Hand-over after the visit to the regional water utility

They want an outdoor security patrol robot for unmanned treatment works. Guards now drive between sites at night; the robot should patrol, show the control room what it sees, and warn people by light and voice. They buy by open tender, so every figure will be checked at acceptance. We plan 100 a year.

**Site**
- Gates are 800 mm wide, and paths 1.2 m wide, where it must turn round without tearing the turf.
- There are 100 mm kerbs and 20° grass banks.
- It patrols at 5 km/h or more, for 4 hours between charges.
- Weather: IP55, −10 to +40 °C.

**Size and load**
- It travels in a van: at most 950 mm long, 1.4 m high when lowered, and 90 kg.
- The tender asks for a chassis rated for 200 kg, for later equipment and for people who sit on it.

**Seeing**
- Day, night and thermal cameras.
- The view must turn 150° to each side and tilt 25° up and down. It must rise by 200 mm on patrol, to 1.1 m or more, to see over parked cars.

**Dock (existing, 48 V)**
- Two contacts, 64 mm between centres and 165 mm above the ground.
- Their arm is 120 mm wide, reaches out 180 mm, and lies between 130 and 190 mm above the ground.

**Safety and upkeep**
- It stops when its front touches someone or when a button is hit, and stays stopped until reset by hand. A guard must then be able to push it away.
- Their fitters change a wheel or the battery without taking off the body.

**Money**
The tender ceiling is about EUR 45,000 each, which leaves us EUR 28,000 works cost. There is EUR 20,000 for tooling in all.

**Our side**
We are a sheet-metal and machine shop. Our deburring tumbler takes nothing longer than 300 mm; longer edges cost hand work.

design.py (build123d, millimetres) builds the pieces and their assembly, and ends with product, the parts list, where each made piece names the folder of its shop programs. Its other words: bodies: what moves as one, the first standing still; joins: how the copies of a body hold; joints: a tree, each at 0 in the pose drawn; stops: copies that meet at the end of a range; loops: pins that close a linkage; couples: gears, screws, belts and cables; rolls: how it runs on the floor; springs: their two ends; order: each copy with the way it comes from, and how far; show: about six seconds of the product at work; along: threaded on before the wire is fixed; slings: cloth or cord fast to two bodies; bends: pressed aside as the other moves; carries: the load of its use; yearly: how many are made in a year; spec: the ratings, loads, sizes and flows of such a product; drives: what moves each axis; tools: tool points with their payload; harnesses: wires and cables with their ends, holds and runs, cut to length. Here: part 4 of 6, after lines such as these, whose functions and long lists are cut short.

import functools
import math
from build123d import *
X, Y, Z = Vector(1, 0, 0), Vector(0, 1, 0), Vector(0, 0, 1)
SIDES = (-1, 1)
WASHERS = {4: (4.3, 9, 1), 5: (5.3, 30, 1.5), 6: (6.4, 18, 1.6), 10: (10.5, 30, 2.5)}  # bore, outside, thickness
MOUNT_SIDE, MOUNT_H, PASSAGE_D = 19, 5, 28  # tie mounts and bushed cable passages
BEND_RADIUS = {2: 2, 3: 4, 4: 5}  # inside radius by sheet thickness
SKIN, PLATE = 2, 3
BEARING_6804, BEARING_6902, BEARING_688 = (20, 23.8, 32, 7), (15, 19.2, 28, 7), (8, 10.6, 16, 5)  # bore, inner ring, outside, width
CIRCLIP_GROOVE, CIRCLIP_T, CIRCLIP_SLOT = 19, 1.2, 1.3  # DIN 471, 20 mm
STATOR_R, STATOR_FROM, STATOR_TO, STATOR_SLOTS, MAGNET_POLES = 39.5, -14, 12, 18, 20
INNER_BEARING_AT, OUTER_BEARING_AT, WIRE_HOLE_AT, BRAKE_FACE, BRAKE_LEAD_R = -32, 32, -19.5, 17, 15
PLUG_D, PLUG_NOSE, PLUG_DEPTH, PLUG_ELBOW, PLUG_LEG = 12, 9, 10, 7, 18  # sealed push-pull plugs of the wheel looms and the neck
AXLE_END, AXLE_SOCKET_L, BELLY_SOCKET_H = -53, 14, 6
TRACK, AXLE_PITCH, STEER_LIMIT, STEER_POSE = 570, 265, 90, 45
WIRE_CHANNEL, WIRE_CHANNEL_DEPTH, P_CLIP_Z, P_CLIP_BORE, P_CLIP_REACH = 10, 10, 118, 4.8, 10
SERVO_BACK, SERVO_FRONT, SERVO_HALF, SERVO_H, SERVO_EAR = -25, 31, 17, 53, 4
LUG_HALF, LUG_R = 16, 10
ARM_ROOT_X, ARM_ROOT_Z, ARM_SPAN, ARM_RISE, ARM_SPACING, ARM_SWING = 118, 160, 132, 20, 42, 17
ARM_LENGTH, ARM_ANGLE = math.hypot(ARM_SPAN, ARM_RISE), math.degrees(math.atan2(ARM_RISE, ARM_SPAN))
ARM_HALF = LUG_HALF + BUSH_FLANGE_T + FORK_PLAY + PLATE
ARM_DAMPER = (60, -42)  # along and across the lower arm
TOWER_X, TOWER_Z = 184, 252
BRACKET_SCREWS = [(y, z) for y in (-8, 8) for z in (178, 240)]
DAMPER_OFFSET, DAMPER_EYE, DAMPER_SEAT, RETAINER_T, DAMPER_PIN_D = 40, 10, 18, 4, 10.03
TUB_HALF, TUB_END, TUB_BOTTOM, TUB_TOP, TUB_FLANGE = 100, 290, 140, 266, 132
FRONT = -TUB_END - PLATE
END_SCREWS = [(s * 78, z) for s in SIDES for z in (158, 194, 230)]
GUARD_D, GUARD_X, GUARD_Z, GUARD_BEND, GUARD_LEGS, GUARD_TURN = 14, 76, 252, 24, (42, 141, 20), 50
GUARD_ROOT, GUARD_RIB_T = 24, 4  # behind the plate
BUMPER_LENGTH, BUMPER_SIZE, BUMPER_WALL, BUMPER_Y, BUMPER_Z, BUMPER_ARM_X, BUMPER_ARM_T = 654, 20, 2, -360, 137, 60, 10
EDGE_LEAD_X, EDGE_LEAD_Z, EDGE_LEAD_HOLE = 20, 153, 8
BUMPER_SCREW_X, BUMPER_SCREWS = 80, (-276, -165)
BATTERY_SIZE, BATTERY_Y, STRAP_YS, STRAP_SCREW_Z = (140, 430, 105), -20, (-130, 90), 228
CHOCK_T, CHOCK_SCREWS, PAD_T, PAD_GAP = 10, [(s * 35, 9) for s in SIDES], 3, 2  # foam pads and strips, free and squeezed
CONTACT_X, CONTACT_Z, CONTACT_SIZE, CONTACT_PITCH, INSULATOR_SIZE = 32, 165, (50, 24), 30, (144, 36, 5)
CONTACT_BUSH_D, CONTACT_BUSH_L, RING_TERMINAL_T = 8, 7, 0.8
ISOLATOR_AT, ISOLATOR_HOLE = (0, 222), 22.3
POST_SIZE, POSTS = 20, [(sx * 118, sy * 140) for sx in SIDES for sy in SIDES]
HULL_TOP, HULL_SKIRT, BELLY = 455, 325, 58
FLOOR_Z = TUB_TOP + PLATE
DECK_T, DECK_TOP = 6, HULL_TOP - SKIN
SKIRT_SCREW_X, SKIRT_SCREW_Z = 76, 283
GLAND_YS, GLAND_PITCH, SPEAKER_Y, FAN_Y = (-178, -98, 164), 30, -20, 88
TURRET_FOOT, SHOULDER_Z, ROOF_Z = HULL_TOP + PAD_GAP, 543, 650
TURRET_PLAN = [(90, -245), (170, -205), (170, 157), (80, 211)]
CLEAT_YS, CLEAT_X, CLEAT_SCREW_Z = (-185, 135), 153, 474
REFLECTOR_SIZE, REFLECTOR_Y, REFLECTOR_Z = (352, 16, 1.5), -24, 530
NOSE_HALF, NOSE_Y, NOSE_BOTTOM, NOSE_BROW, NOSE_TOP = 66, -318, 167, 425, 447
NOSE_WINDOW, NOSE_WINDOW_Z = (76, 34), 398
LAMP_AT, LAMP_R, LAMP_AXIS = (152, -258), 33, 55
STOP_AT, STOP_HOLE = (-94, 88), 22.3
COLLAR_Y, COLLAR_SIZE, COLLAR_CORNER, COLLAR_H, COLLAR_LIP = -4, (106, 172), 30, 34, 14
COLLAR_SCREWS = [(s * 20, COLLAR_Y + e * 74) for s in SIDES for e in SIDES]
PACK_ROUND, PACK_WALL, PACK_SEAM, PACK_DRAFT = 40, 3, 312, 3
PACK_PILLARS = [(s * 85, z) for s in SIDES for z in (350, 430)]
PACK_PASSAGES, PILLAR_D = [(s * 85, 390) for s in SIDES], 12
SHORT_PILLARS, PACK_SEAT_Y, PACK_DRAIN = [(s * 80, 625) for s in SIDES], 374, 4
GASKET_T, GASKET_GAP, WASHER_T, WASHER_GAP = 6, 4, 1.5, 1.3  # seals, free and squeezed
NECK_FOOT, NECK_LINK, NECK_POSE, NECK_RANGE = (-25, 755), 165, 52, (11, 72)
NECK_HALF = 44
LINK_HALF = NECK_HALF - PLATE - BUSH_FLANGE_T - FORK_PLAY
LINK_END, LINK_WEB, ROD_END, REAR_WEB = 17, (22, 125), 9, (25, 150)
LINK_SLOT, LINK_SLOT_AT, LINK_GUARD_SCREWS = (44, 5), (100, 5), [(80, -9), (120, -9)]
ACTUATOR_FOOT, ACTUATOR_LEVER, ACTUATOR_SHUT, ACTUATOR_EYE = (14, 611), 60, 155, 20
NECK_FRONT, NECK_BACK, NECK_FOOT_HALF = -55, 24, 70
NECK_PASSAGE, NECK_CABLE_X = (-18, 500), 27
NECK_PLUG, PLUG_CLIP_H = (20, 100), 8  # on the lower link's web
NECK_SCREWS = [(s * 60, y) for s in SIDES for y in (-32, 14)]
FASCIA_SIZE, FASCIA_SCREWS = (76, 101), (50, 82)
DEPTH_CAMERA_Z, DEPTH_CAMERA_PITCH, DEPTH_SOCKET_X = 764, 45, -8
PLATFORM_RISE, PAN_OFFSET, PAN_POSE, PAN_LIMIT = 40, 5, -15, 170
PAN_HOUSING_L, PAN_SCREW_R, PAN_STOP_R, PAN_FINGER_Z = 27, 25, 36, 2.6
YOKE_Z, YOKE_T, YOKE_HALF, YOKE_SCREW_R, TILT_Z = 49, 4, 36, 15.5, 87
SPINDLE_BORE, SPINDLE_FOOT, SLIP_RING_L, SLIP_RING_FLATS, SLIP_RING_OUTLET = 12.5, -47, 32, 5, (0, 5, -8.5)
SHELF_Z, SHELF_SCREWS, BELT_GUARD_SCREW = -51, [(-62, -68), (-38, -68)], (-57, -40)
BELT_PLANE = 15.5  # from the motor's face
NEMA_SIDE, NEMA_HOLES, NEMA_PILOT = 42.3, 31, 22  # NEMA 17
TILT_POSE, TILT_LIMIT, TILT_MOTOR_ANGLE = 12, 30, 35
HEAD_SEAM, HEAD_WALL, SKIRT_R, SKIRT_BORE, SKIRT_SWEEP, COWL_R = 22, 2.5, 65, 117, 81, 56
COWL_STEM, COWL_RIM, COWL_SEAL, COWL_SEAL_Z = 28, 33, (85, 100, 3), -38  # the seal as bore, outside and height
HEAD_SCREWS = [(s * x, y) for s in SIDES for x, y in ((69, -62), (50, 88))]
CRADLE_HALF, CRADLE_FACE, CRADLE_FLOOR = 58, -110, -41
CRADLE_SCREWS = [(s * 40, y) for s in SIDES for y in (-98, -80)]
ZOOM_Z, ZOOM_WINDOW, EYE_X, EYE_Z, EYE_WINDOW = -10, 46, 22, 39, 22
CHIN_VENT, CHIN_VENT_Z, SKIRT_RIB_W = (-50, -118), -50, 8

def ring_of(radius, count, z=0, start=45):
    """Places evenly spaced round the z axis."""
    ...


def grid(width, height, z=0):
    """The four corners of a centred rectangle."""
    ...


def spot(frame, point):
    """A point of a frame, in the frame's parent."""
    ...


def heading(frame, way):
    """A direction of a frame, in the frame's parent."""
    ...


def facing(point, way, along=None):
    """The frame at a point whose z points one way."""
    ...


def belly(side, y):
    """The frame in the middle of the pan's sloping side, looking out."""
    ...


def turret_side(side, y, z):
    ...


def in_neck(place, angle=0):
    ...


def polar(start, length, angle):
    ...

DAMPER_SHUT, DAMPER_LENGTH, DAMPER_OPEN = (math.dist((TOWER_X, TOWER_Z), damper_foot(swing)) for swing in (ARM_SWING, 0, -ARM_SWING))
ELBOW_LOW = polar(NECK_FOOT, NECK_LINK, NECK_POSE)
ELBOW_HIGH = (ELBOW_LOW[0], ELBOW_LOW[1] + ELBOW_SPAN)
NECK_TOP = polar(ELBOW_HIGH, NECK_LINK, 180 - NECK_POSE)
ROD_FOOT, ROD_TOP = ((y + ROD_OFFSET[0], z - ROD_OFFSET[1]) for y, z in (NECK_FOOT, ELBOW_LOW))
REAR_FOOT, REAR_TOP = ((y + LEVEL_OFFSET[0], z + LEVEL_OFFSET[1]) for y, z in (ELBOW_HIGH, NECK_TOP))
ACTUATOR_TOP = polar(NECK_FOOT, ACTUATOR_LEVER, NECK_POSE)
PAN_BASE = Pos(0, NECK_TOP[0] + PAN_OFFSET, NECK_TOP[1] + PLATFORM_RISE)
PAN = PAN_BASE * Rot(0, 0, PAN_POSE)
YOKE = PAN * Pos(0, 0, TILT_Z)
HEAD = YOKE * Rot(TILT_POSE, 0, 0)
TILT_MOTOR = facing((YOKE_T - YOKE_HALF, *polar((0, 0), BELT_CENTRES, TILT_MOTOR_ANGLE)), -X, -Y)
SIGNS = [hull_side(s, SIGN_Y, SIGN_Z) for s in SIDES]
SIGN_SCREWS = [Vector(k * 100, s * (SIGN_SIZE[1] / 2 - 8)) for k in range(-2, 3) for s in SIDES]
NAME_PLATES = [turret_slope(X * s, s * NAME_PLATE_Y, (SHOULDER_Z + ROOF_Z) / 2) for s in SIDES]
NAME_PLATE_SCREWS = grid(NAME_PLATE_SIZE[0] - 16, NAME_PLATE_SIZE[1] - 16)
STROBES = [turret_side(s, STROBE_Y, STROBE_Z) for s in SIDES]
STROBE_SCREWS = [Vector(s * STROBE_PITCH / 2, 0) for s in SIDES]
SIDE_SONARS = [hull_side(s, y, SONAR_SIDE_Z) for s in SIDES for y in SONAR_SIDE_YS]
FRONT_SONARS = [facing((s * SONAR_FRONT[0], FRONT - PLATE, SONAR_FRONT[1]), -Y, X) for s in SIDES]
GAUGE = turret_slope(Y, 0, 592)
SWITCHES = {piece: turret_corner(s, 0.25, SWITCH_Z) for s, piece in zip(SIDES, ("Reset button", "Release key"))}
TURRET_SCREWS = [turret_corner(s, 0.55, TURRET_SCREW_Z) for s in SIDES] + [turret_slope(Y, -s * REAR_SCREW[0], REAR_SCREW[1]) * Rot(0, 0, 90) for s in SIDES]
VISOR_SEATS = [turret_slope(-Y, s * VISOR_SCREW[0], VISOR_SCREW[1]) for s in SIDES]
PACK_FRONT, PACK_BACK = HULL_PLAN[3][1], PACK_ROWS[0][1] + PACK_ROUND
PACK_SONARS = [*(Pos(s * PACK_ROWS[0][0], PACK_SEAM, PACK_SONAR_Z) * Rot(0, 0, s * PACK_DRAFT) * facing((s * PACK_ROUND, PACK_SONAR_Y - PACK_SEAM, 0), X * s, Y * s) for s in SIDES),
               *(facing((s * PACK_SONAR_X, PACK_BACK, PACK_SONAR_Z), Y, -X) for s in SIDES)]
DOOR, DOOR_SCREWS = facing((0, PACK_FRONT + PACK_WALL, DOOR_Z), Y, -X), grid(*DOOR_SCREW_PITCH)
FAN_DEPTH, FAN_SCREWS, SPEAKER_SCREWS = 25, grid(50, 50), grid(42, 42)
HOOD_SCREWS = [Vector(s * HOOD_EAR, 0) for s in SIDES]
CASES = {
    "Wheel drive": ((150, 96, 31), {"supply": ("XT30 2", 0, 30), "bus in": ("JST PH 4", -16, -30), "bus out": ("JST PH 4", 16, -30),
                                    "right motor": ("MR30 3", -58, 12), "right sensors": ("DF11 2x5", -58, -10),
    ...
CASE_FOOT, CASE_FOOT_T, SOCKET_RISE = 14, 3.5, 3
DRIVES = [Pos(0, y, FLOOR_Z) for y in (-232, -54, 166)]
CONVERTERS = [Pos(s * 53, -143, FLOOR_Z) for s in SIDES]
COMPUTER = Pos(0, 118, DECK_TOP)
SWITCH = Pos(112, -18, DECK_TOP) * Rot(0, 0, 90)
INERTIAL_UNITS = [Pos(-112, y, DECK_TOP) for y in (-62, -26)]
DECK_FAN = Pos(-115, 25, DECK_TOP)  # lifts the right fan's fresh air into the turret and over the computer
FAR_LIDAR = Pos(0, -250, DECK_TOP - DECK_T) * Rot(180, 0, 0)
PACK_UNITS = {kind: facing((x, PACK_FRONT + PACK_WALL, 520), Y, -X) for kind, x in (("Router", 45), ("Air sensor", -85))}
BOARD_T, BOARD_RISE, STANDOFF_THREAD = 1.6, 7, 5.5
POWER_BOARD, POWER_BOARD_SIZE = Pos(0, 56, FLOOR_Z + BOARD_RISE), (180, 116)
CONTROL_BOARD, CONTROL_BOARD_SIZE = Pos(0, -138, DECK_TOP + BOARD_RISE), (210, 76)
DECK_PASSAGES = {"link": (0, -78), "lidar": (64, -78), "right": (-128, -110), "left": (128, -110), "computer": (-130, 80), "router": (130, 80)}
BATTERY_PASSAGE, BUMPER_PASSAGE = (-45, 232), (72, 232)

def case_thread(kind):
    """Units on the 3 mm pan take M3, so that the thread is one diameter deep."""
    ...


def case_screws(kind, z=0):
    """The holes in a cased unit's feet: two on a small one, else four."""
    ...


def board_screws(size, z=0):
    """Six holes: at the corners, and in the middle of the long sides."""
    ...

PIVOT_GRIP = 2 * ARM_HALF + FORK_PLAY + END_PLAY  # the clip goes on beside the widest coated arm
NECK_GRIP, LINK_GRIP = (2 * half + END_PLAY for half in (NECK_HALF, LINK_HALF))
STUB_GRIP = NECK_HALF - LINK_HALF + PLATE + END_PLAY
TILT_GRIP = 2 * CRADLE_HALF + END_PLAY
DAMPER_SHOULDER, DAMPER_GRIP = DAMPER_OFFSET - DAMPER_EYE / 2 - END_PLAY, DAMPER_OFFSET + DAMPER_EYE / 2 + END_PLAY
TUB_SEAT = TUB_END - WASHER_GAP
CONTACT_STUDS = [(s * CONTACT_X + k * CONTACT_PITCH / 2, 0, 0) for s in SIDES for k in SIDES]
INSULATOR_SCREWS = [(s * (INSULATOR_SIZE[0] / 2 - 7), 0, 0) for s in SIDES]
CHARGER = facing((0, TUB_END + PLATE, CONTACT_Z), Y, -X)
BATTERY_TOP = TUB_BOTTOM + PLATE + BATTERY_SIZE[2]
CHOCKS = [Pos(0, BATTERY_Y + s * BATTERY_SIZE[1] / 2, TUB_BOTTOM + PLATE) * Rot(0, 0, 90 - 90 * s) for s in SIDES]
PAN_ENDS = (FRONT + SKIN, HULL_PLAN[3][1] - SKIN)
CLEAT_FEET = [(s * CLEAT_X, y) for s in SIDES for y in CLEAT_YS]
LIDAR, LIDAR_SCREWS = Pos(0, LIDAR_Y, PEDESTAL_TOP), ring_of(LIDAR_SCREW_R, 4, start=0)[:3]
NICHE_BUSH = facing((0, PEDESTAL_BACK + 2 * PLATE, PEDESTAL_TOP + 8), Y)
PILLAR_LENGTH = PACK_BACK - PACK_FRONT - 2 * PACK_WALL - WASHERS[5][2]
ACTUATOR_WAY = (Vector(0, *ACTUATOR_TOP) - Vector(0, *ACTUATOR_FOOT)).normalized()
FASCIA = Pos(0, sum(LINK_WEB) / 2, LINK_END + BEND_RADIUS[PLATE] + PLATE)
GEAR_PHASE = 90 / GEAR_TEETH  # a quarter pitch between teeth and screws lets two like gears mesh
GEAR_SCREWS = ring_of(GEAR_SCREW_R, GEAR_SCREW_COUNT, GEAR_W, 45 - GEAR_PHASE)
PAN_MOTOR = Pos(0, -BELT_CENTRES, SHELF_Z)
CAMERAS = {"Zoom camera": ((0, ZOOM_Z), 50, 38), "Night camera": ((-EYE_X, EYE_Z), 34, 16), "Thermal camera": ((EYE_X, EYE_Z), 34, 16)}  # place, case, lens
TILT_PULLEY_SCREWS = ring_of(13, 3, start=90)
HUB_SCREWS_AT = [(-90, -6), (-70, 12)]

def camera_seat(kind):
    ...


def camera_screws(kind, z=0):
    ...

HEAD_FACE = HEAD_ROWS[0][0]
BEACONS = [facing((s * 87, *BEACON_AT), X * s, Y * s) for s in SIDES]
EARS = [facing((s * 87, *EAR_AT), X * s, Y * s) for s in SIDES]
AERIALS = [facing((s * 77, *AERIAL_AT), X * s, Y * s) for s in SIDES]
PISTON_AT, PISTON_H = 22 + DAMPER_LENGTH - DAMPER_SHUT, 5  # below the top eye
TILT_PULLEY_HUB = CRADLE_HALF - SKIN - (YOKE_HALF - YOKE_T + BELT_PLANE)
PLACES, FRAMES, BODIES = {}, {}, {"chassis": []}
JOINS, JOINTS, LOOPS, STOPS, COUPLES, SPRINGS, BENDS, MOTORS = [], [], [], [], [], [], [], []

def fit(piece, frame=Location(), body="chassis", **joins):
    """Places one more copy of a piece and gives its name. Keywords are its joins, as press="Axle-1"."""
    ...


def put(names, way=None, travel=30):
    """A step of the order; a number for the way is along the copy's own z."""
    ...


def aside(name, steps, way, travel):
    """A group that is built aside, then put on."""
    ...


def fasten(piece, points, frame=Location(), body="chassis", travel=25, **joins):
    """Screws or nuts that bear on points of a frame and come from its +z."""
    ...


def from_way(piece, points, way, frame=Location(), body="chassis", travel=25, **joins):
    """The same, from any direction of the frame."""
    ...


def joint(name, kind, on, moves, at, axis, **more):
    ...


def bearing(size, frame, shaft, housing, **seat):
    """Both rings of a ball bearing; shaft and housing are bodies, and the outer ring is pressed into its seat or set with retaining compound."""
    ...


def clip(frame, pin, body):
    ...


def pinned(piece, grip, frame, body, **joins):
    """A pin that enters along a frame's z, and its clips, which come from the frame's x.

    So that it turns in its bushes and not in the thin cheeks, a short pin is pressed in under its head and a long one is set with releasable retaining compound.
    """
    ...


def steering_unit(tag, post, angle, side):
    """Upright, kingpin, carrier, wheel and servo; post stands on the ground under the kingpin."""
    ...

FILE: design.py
def wheel_station(tag, side, y, angle):
    """One of the six sprung wheel units, and its bolts in the tub."""
    corner = Pos(0, y, 0) * Rot(0, 0, 90 - 90 * side)
    lower, upper, held, axis = f"{tag} lower arm", f"{tag} upper arm", f"{tag} upright", heading(corner, -Y)
    arms = [corner * Pos(ARM_ROOT_X, 0, ARM_ROOT_Z + k * ARM_SPACING) * Rot(0, 0, -90) * Rot(ARM_ANGLE, 0, 0) for k in (0, 1)]
    bracket, lower_arm, upper_arm = fit("Suspension bracket", corner), fit("Lower arm", arms[0], lower), fit("Upper arm", arms[1] * Rot(0, 180, 0), upper)
    top, foot = spot(corner, (TOWER_X, 0, TOWER_Z)), spot(arms[0], (0, *ARM_DAMPER))
    pins = [fit("Damper pin", facing(top, axis), press=bracket), fit("Damper pin", facing(foot, axis), lower)]
    lugs = [fit("Damper lug", arms[0] * Pos(s * (ARM_HALF - PLATE / 2), 0), lower, weld=lower_arm, press=pins[1]) for s in SIDES]  # TIG
    travel = joint(f"{tag} suspension", "hinge", "chassis", lower, arms[0].position, axis, range=[-ARM_SWING, ARM_SWING])
    joint(f"{tag} upper pivot", "hinge", "chassis", upper, arms[1].position, axis)
    joint(f"{tag} outer pivot", "hinge", lower, held, spot(arms[0], Y * ARM_LENGTH), axis)
    LOOPS.append({"between": [upper, held], "at": spot(arms[1], Y * ARM_LENGTH), "axis": axis})
    steps = [put(bracket), put(pins[0], 1, 70),
             *[from_way("Long bush", [(ARM_ROOT_X, s * LUG_HALF, ARM_ROOT_Z + k * ARM_SPACING) for k in (0, 1)], Y * s, corner, press=bracket) for s in SIDES],
             put(upper_arm, heading(corner, X), 100),
             *aside(f"{tag} arm", [put(lower_arm), put(fit("Arm plate", arms[0], lower, weld=lower_arm), -1), put(lugs, -1), put(pins[1], 1, 75)], heading(corner, X), 100),
             *aside(f"{tag} steering unit", steering_unit(tag, corner * Pos(TRACK / 2, 0), angle, side), heading(corner, X), 60)]
    for arm, body, cheek in zip(arms, (lower, upper), (lower_arm, upper_arm)):
        for along, way in ((0, Y), (ARM_LENGTH, -Y)):
            steps += pinned("Pivot pin", PIVOT_GRIP, arm * facing((-ARM_HALF, along, 0), X, way), body, press=cheek)
    up = (top - foot).normalized()
    for s, end in zip(SIDES, "ab"):
        tube, piston, eye = f"{tag} damper {end}", f"{tag} piston {end}", top + axis * (s * DAMPER_OFFSET)
        frame = facing(eye, up, axis.cross(up))
        damper = [fit("Damper body", frame, tube), fit("Damper rod", frame, piston)]
        seat = frame * Pos(0, 0, DAMPER_SEAT - DAMPER_LENGTH)
        bump = fit("Bump rubber", seat, piston, press=damper[1])
        BENDS.append([bump, damper[0]])
        spring, retainer = fit("Spring", seat), fit("Spring retainer", seat, piston, snap=damper[1])
        joint(f"{tube} eye", "hinge", "chassis", tube, eye, axis)
        joint(f"{tube} stroke", "slide", tube, piston, eye - up * PISTON_AT, up)
        LOOPS.append({"between": [piston, lower], "at": eye - up * DAMPER_LENGTH, "axis": axis})
        SPRINGS.append({"copy": spring, "from": [tube, eye - up * DAMPER_SEAT], "to": [piston, eye - up * (DAMPER_LENGTH - DAMPER_SEAT)]})
        steps += aside(f"{tag} strut {end}", [put([*damper, bump]), put(spring, -1, 120), put(retainer, heading(seat, X))], axis * s, 30)
        steps += [clip(facing(p + axis * (s * DAMPER_GRIP), axis * s, way), pin, body) for p, pin, body, way in zip((top, foot), pins, ("chassis", lower), (up, -up))]
    STOPS.extend({"joint": travel, "at": s * ARM_SWING, "between": damper} for s in SIDES)
    bolts = [fit("Cap screw M6x16", corner * facing((TUB_HALF - 2 * PLATE, *p), -X)) for p in BRACKET_SCREWS]
    return [*aside(f"{tag} station", steps, X * side, 60), put(fit("Backing plate", corner, glue="Tub-1"), X * -side),  # the bond keeps steel and aluminium apart
            {"put": bolts, "path": [X * (-40 * side), Y * math.copysign(50, -y), Z * 110]}]


STATIONS = [(f"{axle} {hand}", side, k * AXLE_PITCH, -side * abs(k) * STEER_POSE)
            for k, axle in zip((-1, 0, 1), ("front", "middle", "rear")) for side, hand in zip(SIDES, ("right", "left"))]


def cased(piece, frame, kind=None):
    """A cased unit, screwed down by its feet."""
    kind = kind or piece
    return [put(fit(piece, frame), 1, 40), fasten(f"Button screw M{case_thread(kind)}x8", case_screws(kind, CASE_FOOT_T), frame)]


def tub_end(piece, end):
    plate = fit(piece, end)
    rib = fit("Guard rib", end * Pos(0, TUB_END, GUARD_Z), weld=plate)  # TIG
    bars = [fit("Guard bar", end * Pos(s * GUARD_X, TUB_END - GUARD_ROOT, GUARD_Z) * Rot(0, 90 - 90 * s, 0), weld=rib) for s in SIDES]
    JOINS.extend([bar, plate, "weld"] for bar in bars)
    parts = [put(plate), put(rib, heading(end, -Y)), put(bars, heading(end, Y), 40), put(fit("Tub gasket", end, glue=plate), heading(end, -Y))]
    if piece == "Rear plate":
        face = CHARGER * Pos(0, 0, INSULATOR_SIZE[2])
        isolator = facing((ISOLATOR_AT[0], TUB_END + PLATE, ISOLATOR_AT[1]), Y, X)
        parts += [put(fit("Contact insulator", CHARGER), 1), fasten("Button screw M3x8", INSULATOR_SCREWS, face),
                  fasten("Charging plate", [(s * CONTACT_X, 0) for s in SIDES], face), fasten("Button screw M4x16", CONTACT_STUDS, face * Pos(0, 0, PLATE)),
                  from_way("Contact bush", CONTACT_STUDS, -Z, face),
                  *[from_way("Spring nut M4", studs, -Z, face * Pos(0, 0, -CONTACT_BUSH_L - ring - WASHERS[4][2])) for studs, ring in ((CONTACT_STUDS[::3], 0), (CONTACT_STUDS[1:3], RING_TERMINAL_T))],
                  put(fit("Isolator", isolator), 1, 45), from_way("Panel nut M22", [Z * -PLATE], -Z, isolator, travel=40)]
    else:
        parts.append(from_way("Bumper bush", [(EDGE_LEAD_X, FRONT, EDGE_LEAD_Z)], -Y, glue=plate))
    return [*aside(piece.lower(), parts, heading(end, Y), 70), from_way("Button screw M5x10", [(x, TUB_END + PLATE, z) for x, z in END_SCREWS], Y, end)]


def chassis():
    tub = fit("Tub")
    steps = [put(tub), fasten("Clinch nut M6", [(s * BUMPER_SCREW_X, y, TUB_BOTTOM + PLATE) for s in SIDES for y in BUMPER_SCREWS], press=tub)]
    for end in (Rot(0, 0, 180), Location()):
        frame = fit("Tub frame", end, weld=tub)  # TIG
        steps += aside(frame.lower(), [put(frame), from_way("Clinch nut M5", [(x, TUB_SEAT - PLATE, z) for x, z in END_SCREWS], -Y, end, press=frame)], heading(end, Y), 30)
    roof = fit("Tub roof", weld=frame)  # TIG
    JOINS.append([roof, tub, "weld"])
    steps.append(put(roof, Z))
    for station in STATIONS:
        steps += wheel_station(*station)
    for frame in CHOCKS:
        steps += [put(fit("Battery chock", frame), 1, 140), from_way("Button screw M5x10", CHOCK_SCREWS, -Z, frame * Pos(0, 0, -PLATE))]
    steps.append(put(fit("Battery", Pos(0, BATTERY_Y, TUB_BOTTOM + PLATE)), 1, 140))
    for y in STRAP_YS:
        strap = fit("Battery strap", Pos(0, y))
        nuts = [from_way("Clinch nut M5", [(s * (TUB_HALF - PLATE - SKIN), y, STRAP_SCREW_Z)], X * -s, press=strap) for s in SIDES]
        steps += aside(strap.lower(), [put(strap), *nuts, put(fit("Battery pad", Pos(0, y, BATTERY_TOP + PAD_GAP - PAD_T), glue=strap), -1)], Z, 60)
        steps += [from_way("Button screw M5x10", [(s * TUB_HALF, y, STRAP_SCREW_Z)], X * s) for s in SIDES]
    steps += tub_end("Front plate", Rot(0, 0, 180))
    middle = Pos(0, BUMPER_Y, BUMPER_Z)
    bar = fit("Bumper bar", middle)
    bumper = [put(bar), put([fit("Bumper arm", Pos(0, 0, TUB_BOTTOM - BUMPER_ARM_T / 2) * Rot(0, 90 - 90 * s, 0), weld=bar) for s in SIDES], Y),  # TIG
              put(fit("Bumper strip", middle * Pos(0, -BUMPER_SIZE / 2), glue=bar), -Y),
              *[from_way("Tube plug", [X * (s * BUMPER_LENGTH / 2)], X * s, middle, press=bar) for s in SIDES]]
    return [*steps, *aside("bumper", bumper, -Y, 110),
            from_way("Cap screw M6x20", [(s * BUMPER_SCREW_X, y, TUB_BOTTOM - BUMPER_ARM_T) for s in SIDES for y in BUMPER_SCREWS], -Z)]


def equipment():
    """Pan, posts and deck, with the electrics on them."""
    pan, deck = fit("Hull pan"), fit("Deck")
    fittings = [put(pan), put([fit("Clinch standoff", POWER_BOARD * Pos(p), press=pan) for p in board_screws(POWER_BOARD_SIZE, -BOARD_RISE - PLATE)], -1)]
    for s, y in zip(SIDES, PAN_ENDS):
        fittings.append(from_way("Clinch nut M4", [(k * SKIRT_SCREW_X, y - s * PLATE, SKIRT_SCREW_Z) for k in SIDES], Y * -s, press=pan))
    fittings.append(fasten("Grommet", [(*p, FLOOR_Z) for p in (BATTERY_PASSAGE, BUMPER_PASSAGE)], press=pan))
    for piece, frame in [(piece, belly(s, y) * Pos(0, k * GLAND_PITCH / 2)) for k, piece in zip(SIDES, ("Wheel socket", "Servo socket")) for y in GLAND_YS for s in SIDES]:
        fittings += [put(fit(piece, frame), 1), from_way("Gland nut", [Z * -PLATE], -Z, frame)]
    for s in SIDES:
        for piece, y, screw, screws in (("Speaker", SPEAKER_Y, "Tapping screw", SPEAKER_SCREWS), ("Fan", FAN_Y, "Fan screw", FAN_SCREWS)):
            seat = Pos(0, 0, -PLATE - FAN_DEPTH) if piece == "Fan" and s > 0 else Pos(0, 0, -PLATE) * Rot(180, 0, 0)  # the right fan blows in, the left one out
            fittings += [put(fit(piece, belly(s, y) * seat), heading(belly(s, y), -Z)), fasten(screw, screws, belly(s, y))]
        fittings += [put(fit("Fan hood", belly(s, FAN_Y)), 1), fasten("Button screw M3x8", HOOD_SCREWS, belly(s, FAN_Y) * Pos(0, 0, PLATE))]
    steps = [*aside("pan", fittings, Z, 80), fasten("Post", [(*p, FLOOR_Z) for p in POSTS]), from_way("Cap screw M6x16", [(*p, TUB_TOP - PLATE) for p in POSTS], -Z)]
    for piece, frame in [*(("Wheel drive", f) for f in DRIVES), *zip(("Converter 12 V", "Converter 24 V"), CONVERTERS)]:
        steps += cased(piece, frame, "Converter" if "Converter" in piece else None)
    steps += [put(fit("Power board", POWER_BOARD), 1), fasten("Button screw M3x8", board_screws(POWER_BOARD_SIZE, BOARD_T), POWER_BOARD),
              *aside("deck", [put(deck), fasten("Grommet", [(*p, DECK_TOP) for p in DECK_PASSAGES.values()], press=deck), *cased("Far lidar", FAR_LIDAR),
                              put(fit("Fan", DECK_FAN * Pos(0, 0, -DECK_T - FAN_DEPTH)), -1), fasten("Fan screw", FAN_SCREWS, DECK_FAN)], Z, 100),
              fasten("Cap screw M6x16", [(*p, DECK_TOP) for p in POSTS])]
    for piece, frame in [("Computer", COMPUTER), ("Network switch", SWITCH), *(("Inertial unit", f) for f in INERTIAL_UNITS)]:
        steps += cased(piece, frame)
    return [*steps, fasten("Board standoff", board_screws(CONTROL_BOARD_SIZE, -BOARD_RISE), CONTROL_BOARD), put(fit("Control board", CONTROL_BOARD), 1),
            fasten("Button screw M3x6", board_screws(CONTROL_BOARD_SIZE, BOARD_T), CONTROL_BOARD)]


def covers():
    hull, turret = fit("Hull cover"), fit("Turret")
    nose = fit("Nose", weld=hull)  # TIG stitches
    pane = fit("Nose window", facing((0, NOSE_Y, NOSE_WINDOW_Z), -Y, X), glue=nose)
    lower = [put(hull), put(nose, -Y), put(pane, 1), put([fit("Cheek", Pos(0, FRONT - PLATE / 2) * Rot(0, 0, turn), glue=hull) for turn in (180, 0)], -Y)]
    lower += [put(fit("Sonar", frame, press=hull), 1) for frame in SIDE_SONARS + FRONT_SONARS]
    collar_seat = Pos(0, COLLAR_Y, ROOF_Z)
    niche, collar = fit("Lidar niche", glue=turret), fit("Collar", collar_seat, glue=turret)  # both bedded in sealant
    upper = [put(turret), put(fit("Pedestal", weld=turret), -Y, 90), put(fit("Near lidar", LIDAR), -Y, 90),  # TIG stitches
             put(niche, Y, 70), put(fit("Lidar bush", NICHE_BUSH, glue=niche), 1), from_way("Button screw M3x12", LIDAR_SCREWS, -Z, LIDAR * Pos(0, 0, -SKIN - PLATE)),
             put(fit("Visor"), heading(VISOR_SEATS[0], Z), 60), *[fasten("Tapping screw", [Z * PLATE], seat) for seat in VISOR_SEATS],
             put(collar, 1), from_way("Tapping screw", [(*p, ROOF_Z - SKIN) for p in COLLAR_SCREWS], -Z),
             put([fit(piece, Pos(*STOP_AT, ROOF_Z)) for piece in ("Stop button", "Stop cap")], 1, 50), from_way("Panel nut M22", [(*STOP_AT, ROOF_Z - SKIN)], -Z, travel=50),
             put(fit("Battery gauge", GAUGE, glue=turret), 1)]
    for piece, frame in SWITCHES.items():
        upper += [put(fit(piece, frame), 1), from_way("Panel nut M12", [Z * -SKIN], -Z, frame)]
    for seat in TURRET_SCREWS:
        upper += [put(fit("Button screw M4x10", seat), 1), put(fit("Small P-clip", seat * facing((-P_CLIP_REACH, 0, -SKIN), -Z, X)), 1), from_way("Nut M4", [Z * (-2 * SKIN)], -Z, seat)]
    for s, sign, plate, strobe in zip(SIDES, SIGNS, NAME_PLATES, STROBES):
        stud = Vector(s * LAMP_AT[0], LAMP_AT[1], HULL_TOP)
        lamp = facing(stud + Z * LAMP_AXIS, -Y, X)
        lower += [put(fit("Hatch gasket", sign, glue=hull), 1),
                  put([fit("Lamp body", lamp), fit("Lamp lens", lamp * Pos(0, 0, 28))], Z),
                  from_way("Washer nut M10", [stud - Z * (SKIN + WASHERS[10][2])], -Z)]
        upper += [put(fit("Name plate", plate), 1), fasten("Tapping screw", NAME_PLATE_SCREWS, plate * Pos(0, 0, SKIN)),
                  put(fit("Strobe", strobe), 1), fasten("Tapping screw", STROBE_SCREWS, strobe * Pos(0, 0, PLATE)),
                  put(fit("Reflector", turret_side(s, REFLECTOR_Y, REFLECTOR_Z), glue=turret), 1)]
    steps = aside("hull", [*lower, *pack_front(hull)], Z, 620)
    steps += [from_way("Button screw M4x8", [(k * SKIRT_SCREW_X, y + s * SKIN, SKIRT_SCREW_Z) for k in SIDES], Y * s) for s, y in zip(SIDES, PAN_ENDS)]
    steps += hatches() + pack_lid()
    for x, y in CLEAT_FEET:
        frame = Pos(x, y, HULL_TOP) * Rot(0, 0, 180 * (x < 0))
        cleat = fit("Cleat", frame)
        nut = from_way("Clinch nut M4", [(TURRET_PLAN[1][0] - SKIN - PLATE - CLEAT_X, 0, CLEAT_SCREW_Z - HULL_TOP)], -X, frame, press=cleat)
        steps += [*aside(cleat.lower(), [put(cleat), nut], Z, 30), fasten("Button screw M5x10", [Z * PLATE], frame)]
    return [*steps, put(fit("Turret gasket", glue=hull), Z, 400), *aside("turret", upper, Z, 400),
            *[from_way("Button screw M4x8", [turret_side(s, y, CLEAT_SCREW_Z).position for y in CLEAT_YS], X * s) for s in SIDES]]


def pillars(y, places=PACK_PILLARS):
    return [(x, y, z) for x, z in places]


def pack_front(hull):
    shell = fit("Pack front")
    inside = [put(shell), put(fit("Pack gasket", glue=shell), Y), put(fit("Probe seal", PACK_UNITS["Air sensor"], glue=shell), 1)]
    for kind, frame in PACK_UNITS.items():
        inside += [put(fit(kind, frame), 1, 60), from_way("Button screw M4x12", case_screws(kind, -PACK_WALL), -Z, frame), fasten("Nut M4", case_screws(kind, CASE_FOOT_T), frame)]
    return [*aside("pack", inside, Y, 60), from_way("Washer M5", pillars(PACK_FRONT + PACK_WALL, PACK_PILLARS + SHORT_PILLARS), Y, glue=shell),
            from_way("Pack pillar", pillars(PACK_BACK - PACK_WALL - PILLAR_LENGTH), Y, travel=60), from_way("Button screw M5x16", pillars(PACK_FRONT - SKIN), -Y),
            from_way("Short pillar", pillars(PACK_BACK - PACK_WALL - PILLAR_LENGTH, SHORT_PILLARS), Y, travel=60),
            from_way("Sealing washer", pillars(PACK_FRONT, SHORT_PILLARS), -Y, glue=shell), from_way("Button screw M5x16", pillars(PACK_FRONT - WASHER_GAP, SHORT_PILLARS), -Y),
            from_way("Grommet", pillars(PACK_FRONT - SKIN, PACK_PASSAGES), -Y, press=hull)]


def hatches():
    """Signs and door go on after the hull: the looms under the deck are threaded through their openings."""
    steps = []
    for sign in SIGNS:
        face = fit("Side sign", sign * Pos(0, 0, PAD_GAP))
        steps += [*aside(face.lower(), [put(face), put(fit("Sign frame", sign, glue=face), -1)], heading(sign, Z), 30), fasten("Tapping screw", SIGN_SCREWS, sign * Pos(0, 0, PAD_GAP + PLATE))]
    return [*steps, put(fit("Service door", DOOR), 1, 180), fasten("Tapping screw", DOOR_SCREWS, DOOR * Pos(0, 0, SKIN))]


def pack_lid():
    lid, seats = fit("Pack lid"), pillars(PACK_BACK) + pillars(PACK_SEAT_Y, SHORT_PILLARS)
    return [*aside("pack lid", [put(lid), *[put(fit("Dark sonar", frame, press=lid), 1) for frame in PACK_SONARS]], Y, 140),
            from_way("Sealing washer", seats, Y, glue=lid), from_way("Button screw M5x16", seats, Y, Pos(0, WASHER_GAP))]


def across(place, half, side=-1, clip_way=Y):
    """The frame of a neck pin that enters from one side."""
    return facing((side * half, *place), X * -side, clip_way)


def neck_foot():
    actuator = [fit(f"Actuator {part}", facing((0, *place), ACTUATOR_WAY, X), body)
                for part, place, body in (("housing", ACTUATOR_FOOT, "actuator"), ("rod", ACTUATOR_TOP, "actuator rod"))]
    spacers = [fit("Foot spacer", across(ACTUATOR_FOOT, NECK_HALF - PLATE, s)) for s in SIDES]
    out = math.dist(ACTUATOR_FOOT, ACTUATOR_TOP)
    stroke = [math.dist(ACTUATOR_FOOT, polar(NECK_FOOT, ACTUATOR_LEVER, angle)) - out for angle in NECK_RANGE]
    joint("actuator eye", "hinge", "chassis", "actuator", (0, *ACTUATOR_FOOT), X)
    joint("neck lift", "slide", "actuator", "actuator rod", Vector(0, *ACTUATOR_FOOT) + ACTUATOR_WAY * 110, ACTUATOR_WAY, range=stroke)
    LOOPS.append({"between": ["actuator rod", "lower link"], "at": (0, *ACTUATOR_TOP), "axis": X})
    # The bridge's 0.7 A limit holds the actuator to 440 N, and the controller backs off when the position sensor shows a stall.
    MOTORS.append({"joint": "neck lift", "by": actuator, "rated": 440, "peak": 440, "speed": 6, "brake": True})
    base = fit("Neck base")
    boot = fit("Neck boot", glue=base)
    steps = [put(base), from_way("Grommet", [(NECK_HALF, *NECK_PASSAGE)], X, press=base), *aside("lift", [put(actuator), put(boot, ACTUATOR_WAY, 170)], Y, 120), put(spacers, Y),
             *pinned("Neck pin", NECK_GRIP, across(ACTUATOR_FOOT, NECK_HALF), "chassis", glue=base), put(fit("Collar gasket", Pos(0, COLLAR_Y, ROOF_Z), glue=base), 1, 170)]
    return [*aside("neck base", steps, Z, 60), fasten("Washer screw M6x12", [(*p, DECK_TOP + PLATE + WASHERS[6][2]) for p in NECK_SCREWS])]


def bushed(piece, frame, body, gear=None):
    """A neck link with its four bushes, and its gear."""
    link = fit(piece, frame, body)
    steps = [put(link), *[from_way("Short bush", [(s * LINK_HALF, y, 0) for y in (0, NECK_LINK)], X * s, frame, body, press=link) for s in SIDES]]
    if gear:
        seat = gear * facing((PLATE - LINK_HALF, 0, 0), X, Y) * Rot(0, 0, GEAR_PHASE)
        steps += [put(fit("Elbow gear", seat, body), heading(frame, Y), 50), fasten("Button screw M3x12", GEAR_SCREWS, seat, body, 15)]
    return steps


def neck():
    for name, on, moves, place in (("neck base", "chassis", "lower link", NECK_FOOT), ("lower elbow", "lower link", "elbow", ELBOW_LOW),
                                   ("upper elbow", "elbow", "upper link", ELBOW_HIGH), ("neck top", "upper link", "platform", NECK_TOP),
                                   ("rear link foot", "elbow", "rear link", REAR_FOOT)):
        joint(name, "hinge", on, moves, (0, *place), X)
    LOOPS.append({"between": ["rear link", "platform"], "at": (0, *REAR_TOP), "axis": X})
    COUPLES.append({"follows": "upper elbow", "drive": "lower elbow", "ratio": 1, "between": ["Elbow gear-2", "Elbow gear-1"]})
    lower = in_neck(NECK_FOOT, NECK_POSE)
    first = bushed("Neck link", lower, "lower link", in_neck(ELBOW_LOW, NECK_POSE))
    first += [put(fit("Neck fascia", lower * FASCIA, "lower link"), 1), fasten("Button screw M3x6", grid(*FASCIA_SCREWS, SKIN), lower * FASCIA, "lower link")]
    first.append(put(fit("Plug clip", lower * facing((*NECK_PLUG, LINK_END + BEND_RADIUS[PLATE]), -Z, Y), "lower link", glue="Neck link-1"), 1))
    eye = facing((0, NECK_FRONT, DEPTH_CAMERA_Z), -Y, X)
    steps = [put([fit("Depth camera", eye), fit("Depth camera glass", eye * Pos(0, 0, 21))], 1),
             from_way("Button screw M3x8", [(s * DEPTH_CAMERA_PITCH / 2, 6, -PLATE) for s in SIDES], -Z, eye, travel=12),
             *aside("lower link", first, Z, 100), put([fit("Lever spacer", across(ACTUATOR_TOP, LINK_HALF - PLATE, s), "lower link") for s in SIDES], Y, 40),
             *pinned("Neck pin", NECK_GRIP, across(NECK_FOOT, NECK_HALF), "chassis", glue="Neck base-1"),
             *pinned("Lever pin", LINK_GRIP, across(ACTUATOR_TOP, LINK_HALF), "lower link", glue="Neck link-1")]
    for s, hand in zip(SIDES, ("right", "left")):
        body, x = f"{hand} rod", s * (LINK_HALF - PLATE / 2)
        frame = Pos(x, 0) * in_neck(ROD_FOOT, NECK_POSE)
        bar = fit("Levelling rod", frame, body)
        joint(f"{body} foot", "hinge", "chassis", body, (x, *ROD_FOOT), X)
        LOOPS.append({"between": [body, "elbow"], "at": (x, *ROD_TOP), "axis": X})
        steps += aside(body, [put(bar), from_way("Short bush", [(s * PLATE / 2, y, 0) for y in (0, NECK_LINK)], X * s, frame, body, press=bar)], Y, 80)
        steps += pinned("Stub pin", STUB_GRIP, across(ROD_FOOT, NECK_HALF, s), "chassis", press="Neck base-1")
    elbow = fit("Elbow", in_neck(ELBOW_LOW), "elbow")
    guard = fit("Gear guard", in_neck(ELBOW_LOW), "elbow", weld=elbow)  # TIG
    steps += [*aside("elbow", [put(elbow), put(guard, -Y)], Z, 90), *pinned("Neck pin", NECK_GRIP, across(ELBOW_LOW, NECK_HALF), "elbow", glue=elbow)]
    for s in SIDES:
        steps += pinned("Stub pin", STUB_GRIP, across(ROD_TOP, NECK_HALF, s, -Z), "elbow", press=elbow)
    upper = in_neck(NECK_TOP, -NECK_POSE) * Rot(0, 180, 0)
    second = bushed("Neck link", upper, "upper link", in_neck(ELBOW_HIGH, -NECK_POSE))
    for s in SIDES:
        second += [put(fit("Link guard", upper * Pos(s * (LINK_HALF - PLATE - SKIN / 2), 0), "upper link"), -1),
                   from_way("Tapping screw", [(s * LINK_HALF, *p) for p in LINK_GUARD_SCREWS], X * s, upper, "upper link")]
    steps += [*aside("upper link", second, Z, 70), *pinned("Neck pin", NECK_GRIP, across(ELBOW_HIGH, NECK_HALF), "elbow", glue=elbow),
              *aside("rear link", bushed("Rear link", in_neck(REAR_TOP, -NECK_POSE), "rear link"), Z, 60), *pinned("Neck pin", NECK_GRIP, across(REAR_FOOT, NECK_HALF), "elbow", glue=elbow),
              *aside("pan and tilt", pan_unit(), Z, 110)]
    for place in (NECK_TOP, REAR_TOP):
        for s in SIDES:
            steps += pinned("Stub pin", STUB_GRIP, across(place, NECK_HALF, s, -Z), "platform", press="Top bracket-1")
    return steps

def belt_drive(axis, on, motor, wheel, t, large):
    """A stepper on its plate of thickness t, and the belt from its pulley to the large one: the steps for the motor, and for the belt."""
    rotor, plane = f"{axis} rotor", motor * Pos(0, 0, BELT_PLANE)
    stepper, pulley = [fit(f"{axis.title()} stepper case", motor, on), fit(f"{axis.title()} stepper shaft", motor, rotor)], fit("Motor pulley", plane, rotor)
    belt = fit("Belt", facing(wheel.position, heading(motor, Z), plane.position - wheel.position), on)
    joint(rotor, "hinge", on, rotor, motor.position, heading(wheel, Z))
    COUPLES.append({"follows": rotor, "drive": axis, "between": [pulley, large], "belt": belt})
    MOTORS.append({"joint": axis, "by": stepper, "rated": 1.7, "peak": 2.1, "speed": 120 if axis == "pan" else 70, "brake": axis == "tilt"})
    return [put(stepper, -1, 24), fasten("Button screw M3x8" if t > PLATE else "Button screw M3x6", grid(NEMA_HOLES, NEMA_HOLES, t), motor, on), put(pulley, 1),
            from_way("Set screw M3x4", [(6, 0, -7.5)], X, plane, rotor, 8)], {"put": [belt], "in_place": "wound"}


def pan_unit():
    housing, spindle = fit("Pan housing", PAN_BASE, "platform"), fit("Pan spindle", PAN, "yoke")
    wheel = PAN_BASE * Pos(0, 0, SHELF_Z + BELT_PLANE) * Rot(0, 0, 90)
    pulley = fit("Pan pulley", wheel, "yoke")
    joint("pan", "hinge", "platform", "yoke", PAN.position, Z, range=[-PAN_LIMIT - PAN_POSE, PAN_LIMIT - PAN_POSE])
    motor, belt = belt_drive("pan", "platform", PAN_BASE * PAN_MOTOR, wheel, PLATE, pulley)
    rings = [put(bearing(6804, PAN * Pos(0, 0, z), "yoke", "platform", press=housing), way) for z, way in ((-PAN_HOUSING_L, -1), (-BEARING_6804[3], 1))]
    foot = Pos(0, 0, SPINDLE_FOOT)
    slip_ring = [fit("Slip ring case", PAN * foot, "yoke", glue=spindle), fit("Slip ring core", PAN_BASE * foot, "platform")]
    return [put(housing), *rings, put(fit("Top bracket", PAN_BASE, "platform"), 1, 90), fasten("Button screw M4x8", ring_of(PAN_SCREW_R, 4), PAN_BASE, "platform"),
            fasten("Cap screw M5x10", [Y * -PAN_STOP_R], PAN_BASE, "platform"), from_way("Nut M5", [(0, -PAN_STOP_R, -PLATE)], -Z, PAN_BASE, "platform"),
            *aside("head", [put(spindle), put(slip_ring, -1, 40), put(fit("Cable bush", PAN * Pos(0, 0, YOKE_Z + PLATE), "yoke", press=spindle), 1),
                            put(fit("Pan cowl", YOKE, "yoke", glue=spindle), -1, 100),
                            put(fit("Stop finger", PAN * Pos(0, 0, PAN_FINGER_Z), "yoke", glue=spindle), -1, 60), *head()], Z, 60),
            put(fit("Circlip", PAN * Pos(0, 0, -PAN_HOUSING_L - CIRCLIP_T), "yoke", snap=spindle), -1),
            put(pulley, -1, 50), from_way("Set screw M3x4", [(14, 0, -8)], X, wheel, "yoke"),
            *aside("pan motor", [put(fit("Motor shelf", PAN_BASE, "platform")), *motor], -Y, 60), belt,
            *[from_way("Button screw M3x6", [(s * NECK_HALF, *p) for p in SHELF_SCREWS], X * s, PAN_BASE, "platform") for s in SIDES],
            put(fit("Belt guard", PAN_BASE, "platform"), -Y, 40),
            *[from_way("Tapping screw", [(s * NECK_HALF, *BELT_GUARD_SCREW)], X * s, PAN_BASE, "platform") for s in SIDES]]


def head():
    yoke, wheel = fit("Yoke", YOKE, "yoke"), HEAD * facing((YOKE_T - YOKE_HALF - BELT_PLANE, 0, 0), X, Y)
    pulley, shell, cover = fit("Tilt pulley", wheel, "head"), fit("Head shell", HEAD, "head"), fit("Head cover", HEAD, "head")
    joint("tilt", "hinge", "yoke", "head", YOKE.position, heading(YOKE, X), range=[-TILT_LIMIT - TILT_POSE, TILT_LIMIT - TILT_POSE])
    motor, belt = belt_drive("tilt", "yoke", YOKE * TILT_MOTOR, wheel, YOKE_T, pulley)
    cradle = fit("Cradle", HEAD, "head")
    optics = [put(cradle), fasten("Clinch nut M3", [(*p, CRADLE_FLOOR + SKIN) for p in CRADLE_SCREWS], HEAD, "head", press=cradle), put(fit("Head hub", HEAD, "head"), 1, 60),
              from_way("Button screw M3x8", [(CRADLE_HALF, *p) for p in HUB_SCREWS_AT], X, HEAD, "head")]
    for kind in CAMERAS:
        optics += [put(fit(kind, HEAD * camera_seat(kind), "head"), -1, 60), fasten("Button screw M3x8", camera_screws(kind, SKIN), HEAD * camera_seat(kind), "head")]
    face = HEAD * facing((0, HEAD_FACE, 0), -Y, X)
    hood = fit("Eye hood", face * Pos(0, HEAD_SEAM), "head", glue=cover)
    below = [put(shell), put(fit("Cowl seal", HEAD * Pos(0, 0, COWL_SEAL_Z), "head", glue=shell), 1),
             put(fit("Head gasket", HEAD, "head", glue=shell), 1), put(fit("Zoom window", face * Pos(0, ZOOM_Z), "head", glue=shell), 1),
             from_way("Breather", [(*CHIN_VENT, CHIN_VENT_Z)], -Z, HEAD, "head", glue=shell),
             *[put(fit(piece, HEAD * frame, "head", glue=shell), 1) for piece, frame in zip(("Red beacon", "Blue beacon", "Microphone", "Microphone"), BEACONS + EARS)]]
    above = [put(cover), from_way("Insert M3", [(*p, HEAD_SEAM) for p in HEAD_SCREWS], -Z, HEAD, "head", press=cover), put(hood, 1),
             put([fit(piece, face * Pos(s * EYE_X, EYE_Z), "head", glue=cover) for s, piece in zip(SIDES, ("Night window", "Thermal window"))], 1),
             *[put(fit("Aerial", HEAD * frame * Rot(0, 0, -s * TILT_POSE), "head", glue=cover), 1) for s, frame in zip(SIDES, AERIALS)]]
    return [put(yoke, 1), fasten("Button screw M4x10", ring_of(YOKE_SCREW_R, 4, YOKE_Z + YOKE_T), PAN, "yoke"),
            *[put(bearing(688, YOKE * facing((s * (YOKE_HALF - YOKE_T), 0, 0), X * s), "head", "yoke", glue=yoke), 1) for s in SIDES], *motor,
            put(pulley, -1), belt, put(fit("Tilt spacer", HEAD * facing((CRADLE_HALF - SKIN, 0, 0), -X), "head"), -1),
            *aside("cameras", optics, heading(HEAD, -Y), 70), *pinned("Tilt pin", TILT_GRIP, HEAD * across((0, 0), CRADLE_HALF), "head", glue=cradle),
            from_way("Button screw M3x8", TILT_PULLEY_SCREWS, -Z, wheel * Pos(0, 0, -TILT_PULLEY_HUB - SKIN), "head"),
            *aside("head shell", below, heading(HEAD, -Z), 170), from_way("Button screw M3x8", [(*p, CRADLE_FLOOR - PLATE) for p in CRADLE_SCREWS], -Z, HEAD, "head"),
            {"group": "head cover", "steps": above}, {"put": ["@head cover"], "path": [heading(HEAD, -Y) * PLATE, heading(HEAD, Z) * 60]},
            from_way("Button screw M3x8", [(*p, HEAD_SEAM - PLATE) for p in HEAD_SCREWS], -Z, HEAD, "head", 75)]


# Machine screws take thread locker; the covers' seams and reliefs, and the screws and stems that pierce them, take sealant. Neither is drawn
# Service: the rear plate draws back on its loom and unplugs; with the chock off and the straps slackened, the battery comes out by its handle.
# The fuses are reached by the door in the pack. With link, computer supply and speakers unplugged there and behind the signs, and the four post and
# four skirt screws out, the whole upper body lifts off and bares drives and power board. With the depth camera off, the turret slides 90 mm up the neck.
# A motor wheel unplugs at its axle, a servo or a whole station at the belly, and the head in the neck's open lower link.
ORDER = [*chassis(), *equipment(), *tub_end("Rear plate", Location()), *neck_foot(), *covers(), *neck()]


# ---------------------------------------------------------------- Wiring
# Rails
#   BAT, +48V  battery, through isolator and 30 A fuse; the dock charges it through a fuse and blocking diodes, so the plates are dead off the dock and a flat pack still charges
#   DRIVE      48 V 25 A behind the DC stop relays K1 and K2, precharged through K3: three wheel drives (10 A fuses) and the 24 V converter (15 A)
#   BRAKE_48V  1.2 A, 2 A fuse: brakes and the drives' logic, from between K1 and K2 through their own stop relay K4, so neither the precharge nor the rolling
#              motors feed them; or from the release key, which frees the wheels for pushing while the bridges stay dead
#   +24V       20 A, dead after a stop: steering servos 12.5 A, neck actuator 0.7 A, pan, tilt and its brake 1.2 A; 5 A fuse to the control board
#   STOP       48 V, 0.2 A fuse, through the bumper's edge and the button's two channels to the relays' coils; K1 holds itself, and needs the reset button after any stop
#   +12V       20 A, live after a stop: computer, control board, switch, lidars, lamps, fans, head; 10 A fuses to the computer and to the board, whose 6.9 A pass three pins
# Loads
#   hub motors, Halls, encoders, brakes   wheel drives                  "... drive", "... wheel", "... motor", "... brake"
#   steering servos                       power board J10-J15, CAN      "... steering", "... servo"
#   fans                                  power board J17, J18          "fan 1", "fan 2"
#   deck fan                              control board J13             "deck fan"
#   safety edge                           power board J22               "bumper"
#   isolator, charging plates             power board J1, J2            "battery", "rear plate"
#   reset button, release key             control board J14             "turret"
#   neck actuator and its sensor          control board U6, J6          "actuator"
#   pan and tilt steppers, head hub       control board J7, CAN         "neck", "upper neck", slip ring, "head"
#   sonars, lamps                         control board J3, J4, J12     "... hull", "pack"
#   stop button, strobes, gauge           control board J5; the button's two channels feed the coils of K1 and K2 by "turret" and "board link"
#   lidars, router, cameras               switch and head hub, which feed them over their Ethernet leads

LINK_PINS = ["+12V", "+12V", "+24V", "CANH", "STOP", "COIL1", "COIL2", "VSENSE", "MID_SENSE", "RESET", "KEY_48V", "GND",
             "+12V", "GND", "GND", "CANL", "EN1", "EN2", "EN3", "DOCKED", "BUS_SENSE", "GND", "RELEASE", "GND"]
KEY_PINS = ["STOP", "RESET", "KEY_48V", "RELEASE"]
FUSED = {"+12V": "LINK_12V", "+24V": "LINK_24V"}  # the link's rails, as they are called behind their fuses on the power board
BUS_24V = ["+24V", "GND", "CANH", "CANL"]
HULL_PINS = ["PROBE_12V", "GND", "LIN", "LAMP_12V", "LAMPS"]
TURRET_PINS = ["PROBE_12V", "GND", "CANH", "CANL", "STROBE1_12V", "STROBES", "STROBE2_12V", "STROBES", "STOP", "COIL1", "STOP", "COIL2"]
ACTUATOR_PINS = ["LIFT_A", "LIFT_B", "+3V3", "HEIGHT", "GND"]
NECK_PINS = ["HEAD_24V", "GND", "CANH", "CANL", "HEAD_12V", "GND"]
SPEAKER_PINS = ["SPK_R+", "SPK_R-", "SPK_L+", "SPK_L-"]
FEEDBACK_CORES = {"HALL_5V": "red", "HALL_0V": "black", "HALL_U": "yellow", "HALL_V": "green", "HALL_W": "blue", "ENC_A": "white", "ENC_B": "orange"}
HARNESSES = []


def harness(name, after, ends, holds, runs, wires=(), **more):
    """Runs are lists of ends, holds and points to lead past, with the cover at their head if they have one. Their free lengths stand in CUT_LENGTHS."""
    lengths, laid = iter(CUT_LENGTHS.get(name, ())), []
    for run in runs:
        cover, way = (None, run) if run[0] in {**ends, **holds} else (run[0], run[1:])
        via = [item for stop in way[:-1] for item in ((stop, next(lengths, 0)) if isinstance(stop, str) else (stop,))] + way[-1:]
        laid.append({"via": via, "cover": cover} if cover else via)
    HARNESSES.append({"name": name, "after": after, "ends": ends, "holds": holds, "runs": laid, "wires": list(wires), **more})


def wired(start, end, *wires, first=1, onto=1):
    """Wires of (net, size and colour, amps) between pins in a row."""
    return [[net, f"{start}.{first + k}", f"{end}.{onto + k}", size, amps] for k, (net, size, amps) in enumerate(wires)]


def pair(plus, size, amps, minus="GND"):
    return (plus, f"{size} red", amps), (minus, f"{size} black", amps)


def signals(size, *nets):
    return [(net, f"{size} {colour}", 0.05) for net, colour in zip(nets, ("yellow", "green", "blue", "white", "orange"))]


def end_on(copy, by, place, **more):
    """A plug or lead that leaves along the z of a place on a copy."""
    frame = FRAMES[copy] * place
    return {"on": copy, "by": by, "at": frame.position, "out": heading(frame, Z), "row": heading(frame, X), **more}


def lead(copy, point, way, count, radius=1.2, **more):
    """The wires that a unit comes with, in a ring round a point of it."""
    place = facing(point, way)
    return end_on(copy, "lead", place, pins={str(k): spot(FRAMES[copy] * place, p) for k, p in enumerate(ring_of(radius, count), 1)}, **more)


def plugged(copy, name, **more):
    (_, _, height), sockets = next(case for kind, case in CASES.items() if copy.startswith(kind))
    plug, x, y = sockets[name]
    return end_on(copy, plug, Pos(x, y, height + SOCKET_RISE), keyed="label", **more)


def on_board(board, number, **more):
    return {"board": f"{board} board-1", "ref": f"J{number}", "keyed": "label", **more}


def tie(host, point, normal, along, d, frame=Location()):
    """Sticks a tie mount on a copy, as soon as that is in place and welded, and gives the hold for a bundle of diameter d."""
    place = frame * facing(point, normal, along)
    mount = fit("Tie mount", place, next(body for body, names in BODIES.items() if host in names), glue=host)
    lists, weldment = [ORDER], {host, *[one for one, *join in JOINS if join == [host, "weld"]]}
    for steps in lists:
        lists += [step["steps"] for step in steps if "steps" in step]
        if any(host in step.get("put", ()) for step in steps):
            k = max(k for k, step in enumerate(steps) if weldment & {*step.get("put", ())})
            steps.insert(k + 1, put(mount, 1, 15))
    return {"tie": mount, "at": spot(place, Z * (MOUNT_H + d / 2 + 0.2)), "along": heading(place, X)}


def gripped(copy, point, way):
    return {"by": copy, "at": spot(FRAMES[copy], point), "along": heading(FRAMES[copy], way)}


def past(frame, *points):
    return [spot(frame, p) for p in points]


CAN = signals("AWG26 silicone", "CANH", "CANL")


def link(name, after, one, other, wires, *way, cover=None, **holds):
    """A plain lead from one end to the other, through holds and past points."""
    harness(name, after, {"a": one, "b": other}, holds, [[*[cover] * bool(cover), "a", *way, "b"]], wired("a", "b", *wires))


def patch(name, after, one, other, kind, d, *way, cores=(), **holds):
    """The same for a jacketed cable."""
    inside = {"cores": [[net, str(k), str(k), colour, amps] for k, (net, colour, amps) in enumerate(cores, 1)]} if cores else {"amps": 0.9 if d > 2 else 0}
    harness(name, after, {"a": one, "b": other}, holds, [["a", *way, "b"]], cables=[{"kind": kind, "d": d, "from": "a", "to": "b", **inside}])


def socketed(copy, plug, place, **more):
    return end_on(copy, plug, place * Pos(0, 0, SOCKET_RISE), keyed="label", **more)


ETHERNET, USB = ("Cat6 slim patch cable", 3.6), ("USB cable", 3.2)
DRIVE_LID, DECK_UNDER = FLOOR_Z + CASES["Wheel drive"][0][2], DECK_TOP - DECK_T


def wheel_wiring(k, tag, side):
    """The motor's leads end in its axle. From there a plugged loom climbs the carrier and the kingpin, and loops to the belly beside the servo's lead."""
    hub, turn, outlet, inlet, upper = (FRAMES[f"{piece}-{k}"] for piece in ("Axle", "Wheel carrier", "Gland", "Wheel socket", "Servo socket"))
    row, hand = (k - 1) // 2, tag.split()[1]
    link(f"{tag} brake", f"Brake coil-{k}", lead(f"Brake coil-{k}", (BRAKE_LEAD_R, 0, BRAKE_FACE), -Z, 2, 0.6),
         end_on(f"Hall board-{k}", "solder", facing((30, 0, STATOR_FROM - 6.2), -X, Y), pitch=2), pair("BRAKE+", "AWG26 silicone", 0.17, "BRAKE-"),
         *past(hub, (BRAKE_LEAD_R, 0, STATOR_FROM - 1), (20, 0, STATOR_FROM - 7)))
    phases = [(f"PHASE_{p}", f"AWG20 PTFE flex {colour}", 5) for p, colour in zip("UVW", ("black", "brown", "grey"))]
    sensors = [*[(net, f"AWG30 PTFE flex {colour}", 0.05) for net, colour in FEEDBACK_CORES.items()], *pair("BRAKE+", "AWG26 PTFE flex", 0.17, "BRAKE-")]
    slack = [p - Z * (3 * n) for n, p in enumerate(ring_of(2.8, 4, WIRE_HOLE_AT - 1, 0))]  # a turn in the bore lets the socket stand outside for soldering
    cups = lead(f"Axle socket-{k}", Z * AXLE_SOCKET_L, Z, 12, 2.5, fitted_in_place=True) | {"by": "solder"}
    bore = {"at": spot(hub, (-4, 0, WIRE_HOLE_AT)), "along": heading(hub, X)}  # a sleeve takes the leads past the edges of the axle's side hole
    harness(f"{tag} motor", f"@{tag} stator", {"board": lead(f"Hall board-{k}", (-20, 0, WIRE_HOLE_AT), X, 12, 1.5), "cups": cups}, {"bore": bore},
            [["sleeve", "board", "bore"], ["bore", *past(hub, *slack), "cups"]], wired("board", "cups", *phases, *sensors))
    # In the kingpin the wires lie loose: 90 degrees in 60 mm are 1500 a metre, of the 2500 that they bear.
    # In the gland they are blocked with glue-lined shrink tube, which isn't drawn
    ends = {"motor": end_on(f"Axle socket-{k}", "push-pull 12", facing((-PLUG_LEG, 0, -PLUG_ELBOW), -X), drawn=f"Motor plug-{k}", amps=8, fitted_in_place=True),
            "belly": end_on(f"Wheel socket-{k}", "push-pull 12", Pos(0, 0, BELLY_SOCKET_H), amps=8, after="@pan")}
    holds = {"clip": gripped(f"P-clip-{k}", Z * (P_CLIP_BORE / 2 + 1), Y), "outlet": gripped(f"Gland-{k}", Z * 16, Z)}
    runs = [["braid", "motor", "clip"],
            ["clip", *past(turn, (-56, 0, 142), (-38, 0, 156), (-10, 0, 155), (0, 0, 166), (0, 0, 226)), spot(outlet, Z * -10), "outlet"],
            ["braid", "outlet", spot(outlet, Z * 50), spot(inlet, Z * 65), "belly"]]
    harness(f"{tag} wheel", f"Gland-{k}", ends, holds, runs, wired("motor", "belly", *phases, *sensors))
    plugs = {end: plugged(f"Wheel drive-{row + 1}", f"{hand} {name}") for end, name in (("phases", "motor"), ("sensors", "sensors"))}
    harness(f"{tag} drive", "Power board-1", {"belly": lead(f"Wheel socket-{k}", Z * -8, -Z, 12, 2), **plugs}, {},
            [["braid", "belly", spot(inlet, Z * -25), plug["at"] + Z * 25, end] for end, plug in plugs.items()], wired("belly", "phases", *phases) + wired("belly", "sensors", *sensors, first=4))
    servo = end_on(f"Servo case-{k}", "lead", facing((8, 0, 12), heading(FRAMES[f"Upright-{k}"].inverse() * outlet, Z)) * Pos(0, 0, SERVO_HALF))
    x, y = ((100, -95), (122, -25), (138, 112))[row]
    cable, cores = ("4x0.34 robot cable, twisted pairs", 4.6), [(f"STEER{k}_24V", "red", 2), ("GND", "black", 2), ("CANH", "yellow", 0.05), ("CANL", "green", 0.05)]
    patch(f"{tag} servo", "@pan", servo, end_on(f"Servo socket-{k}", "M12 4", Pos(0, 0, BELLY_SOCKET_H)), *cable, servo["at"] + servo["out"] * 45, spot(upper, Z * 70), cores=cores)
    patch(f"{tag} steering", "Power board-1", end_on(f"Servo socket-{k}", "lead", facing(Z * -8, -Z)), on_board("Power", 9 + k), *cable,
          spot(upper, Z * -25), *[(side * 98, -160, 318)] * (row == 0), "floor", (side * 95, y + 60 * (row < 2) - 25 * (row == 2), 315),
          cores=cores, floor=tie("Hull pan-1", (side * x, y, FLOOR_Z), Z, Y, cable[1]))
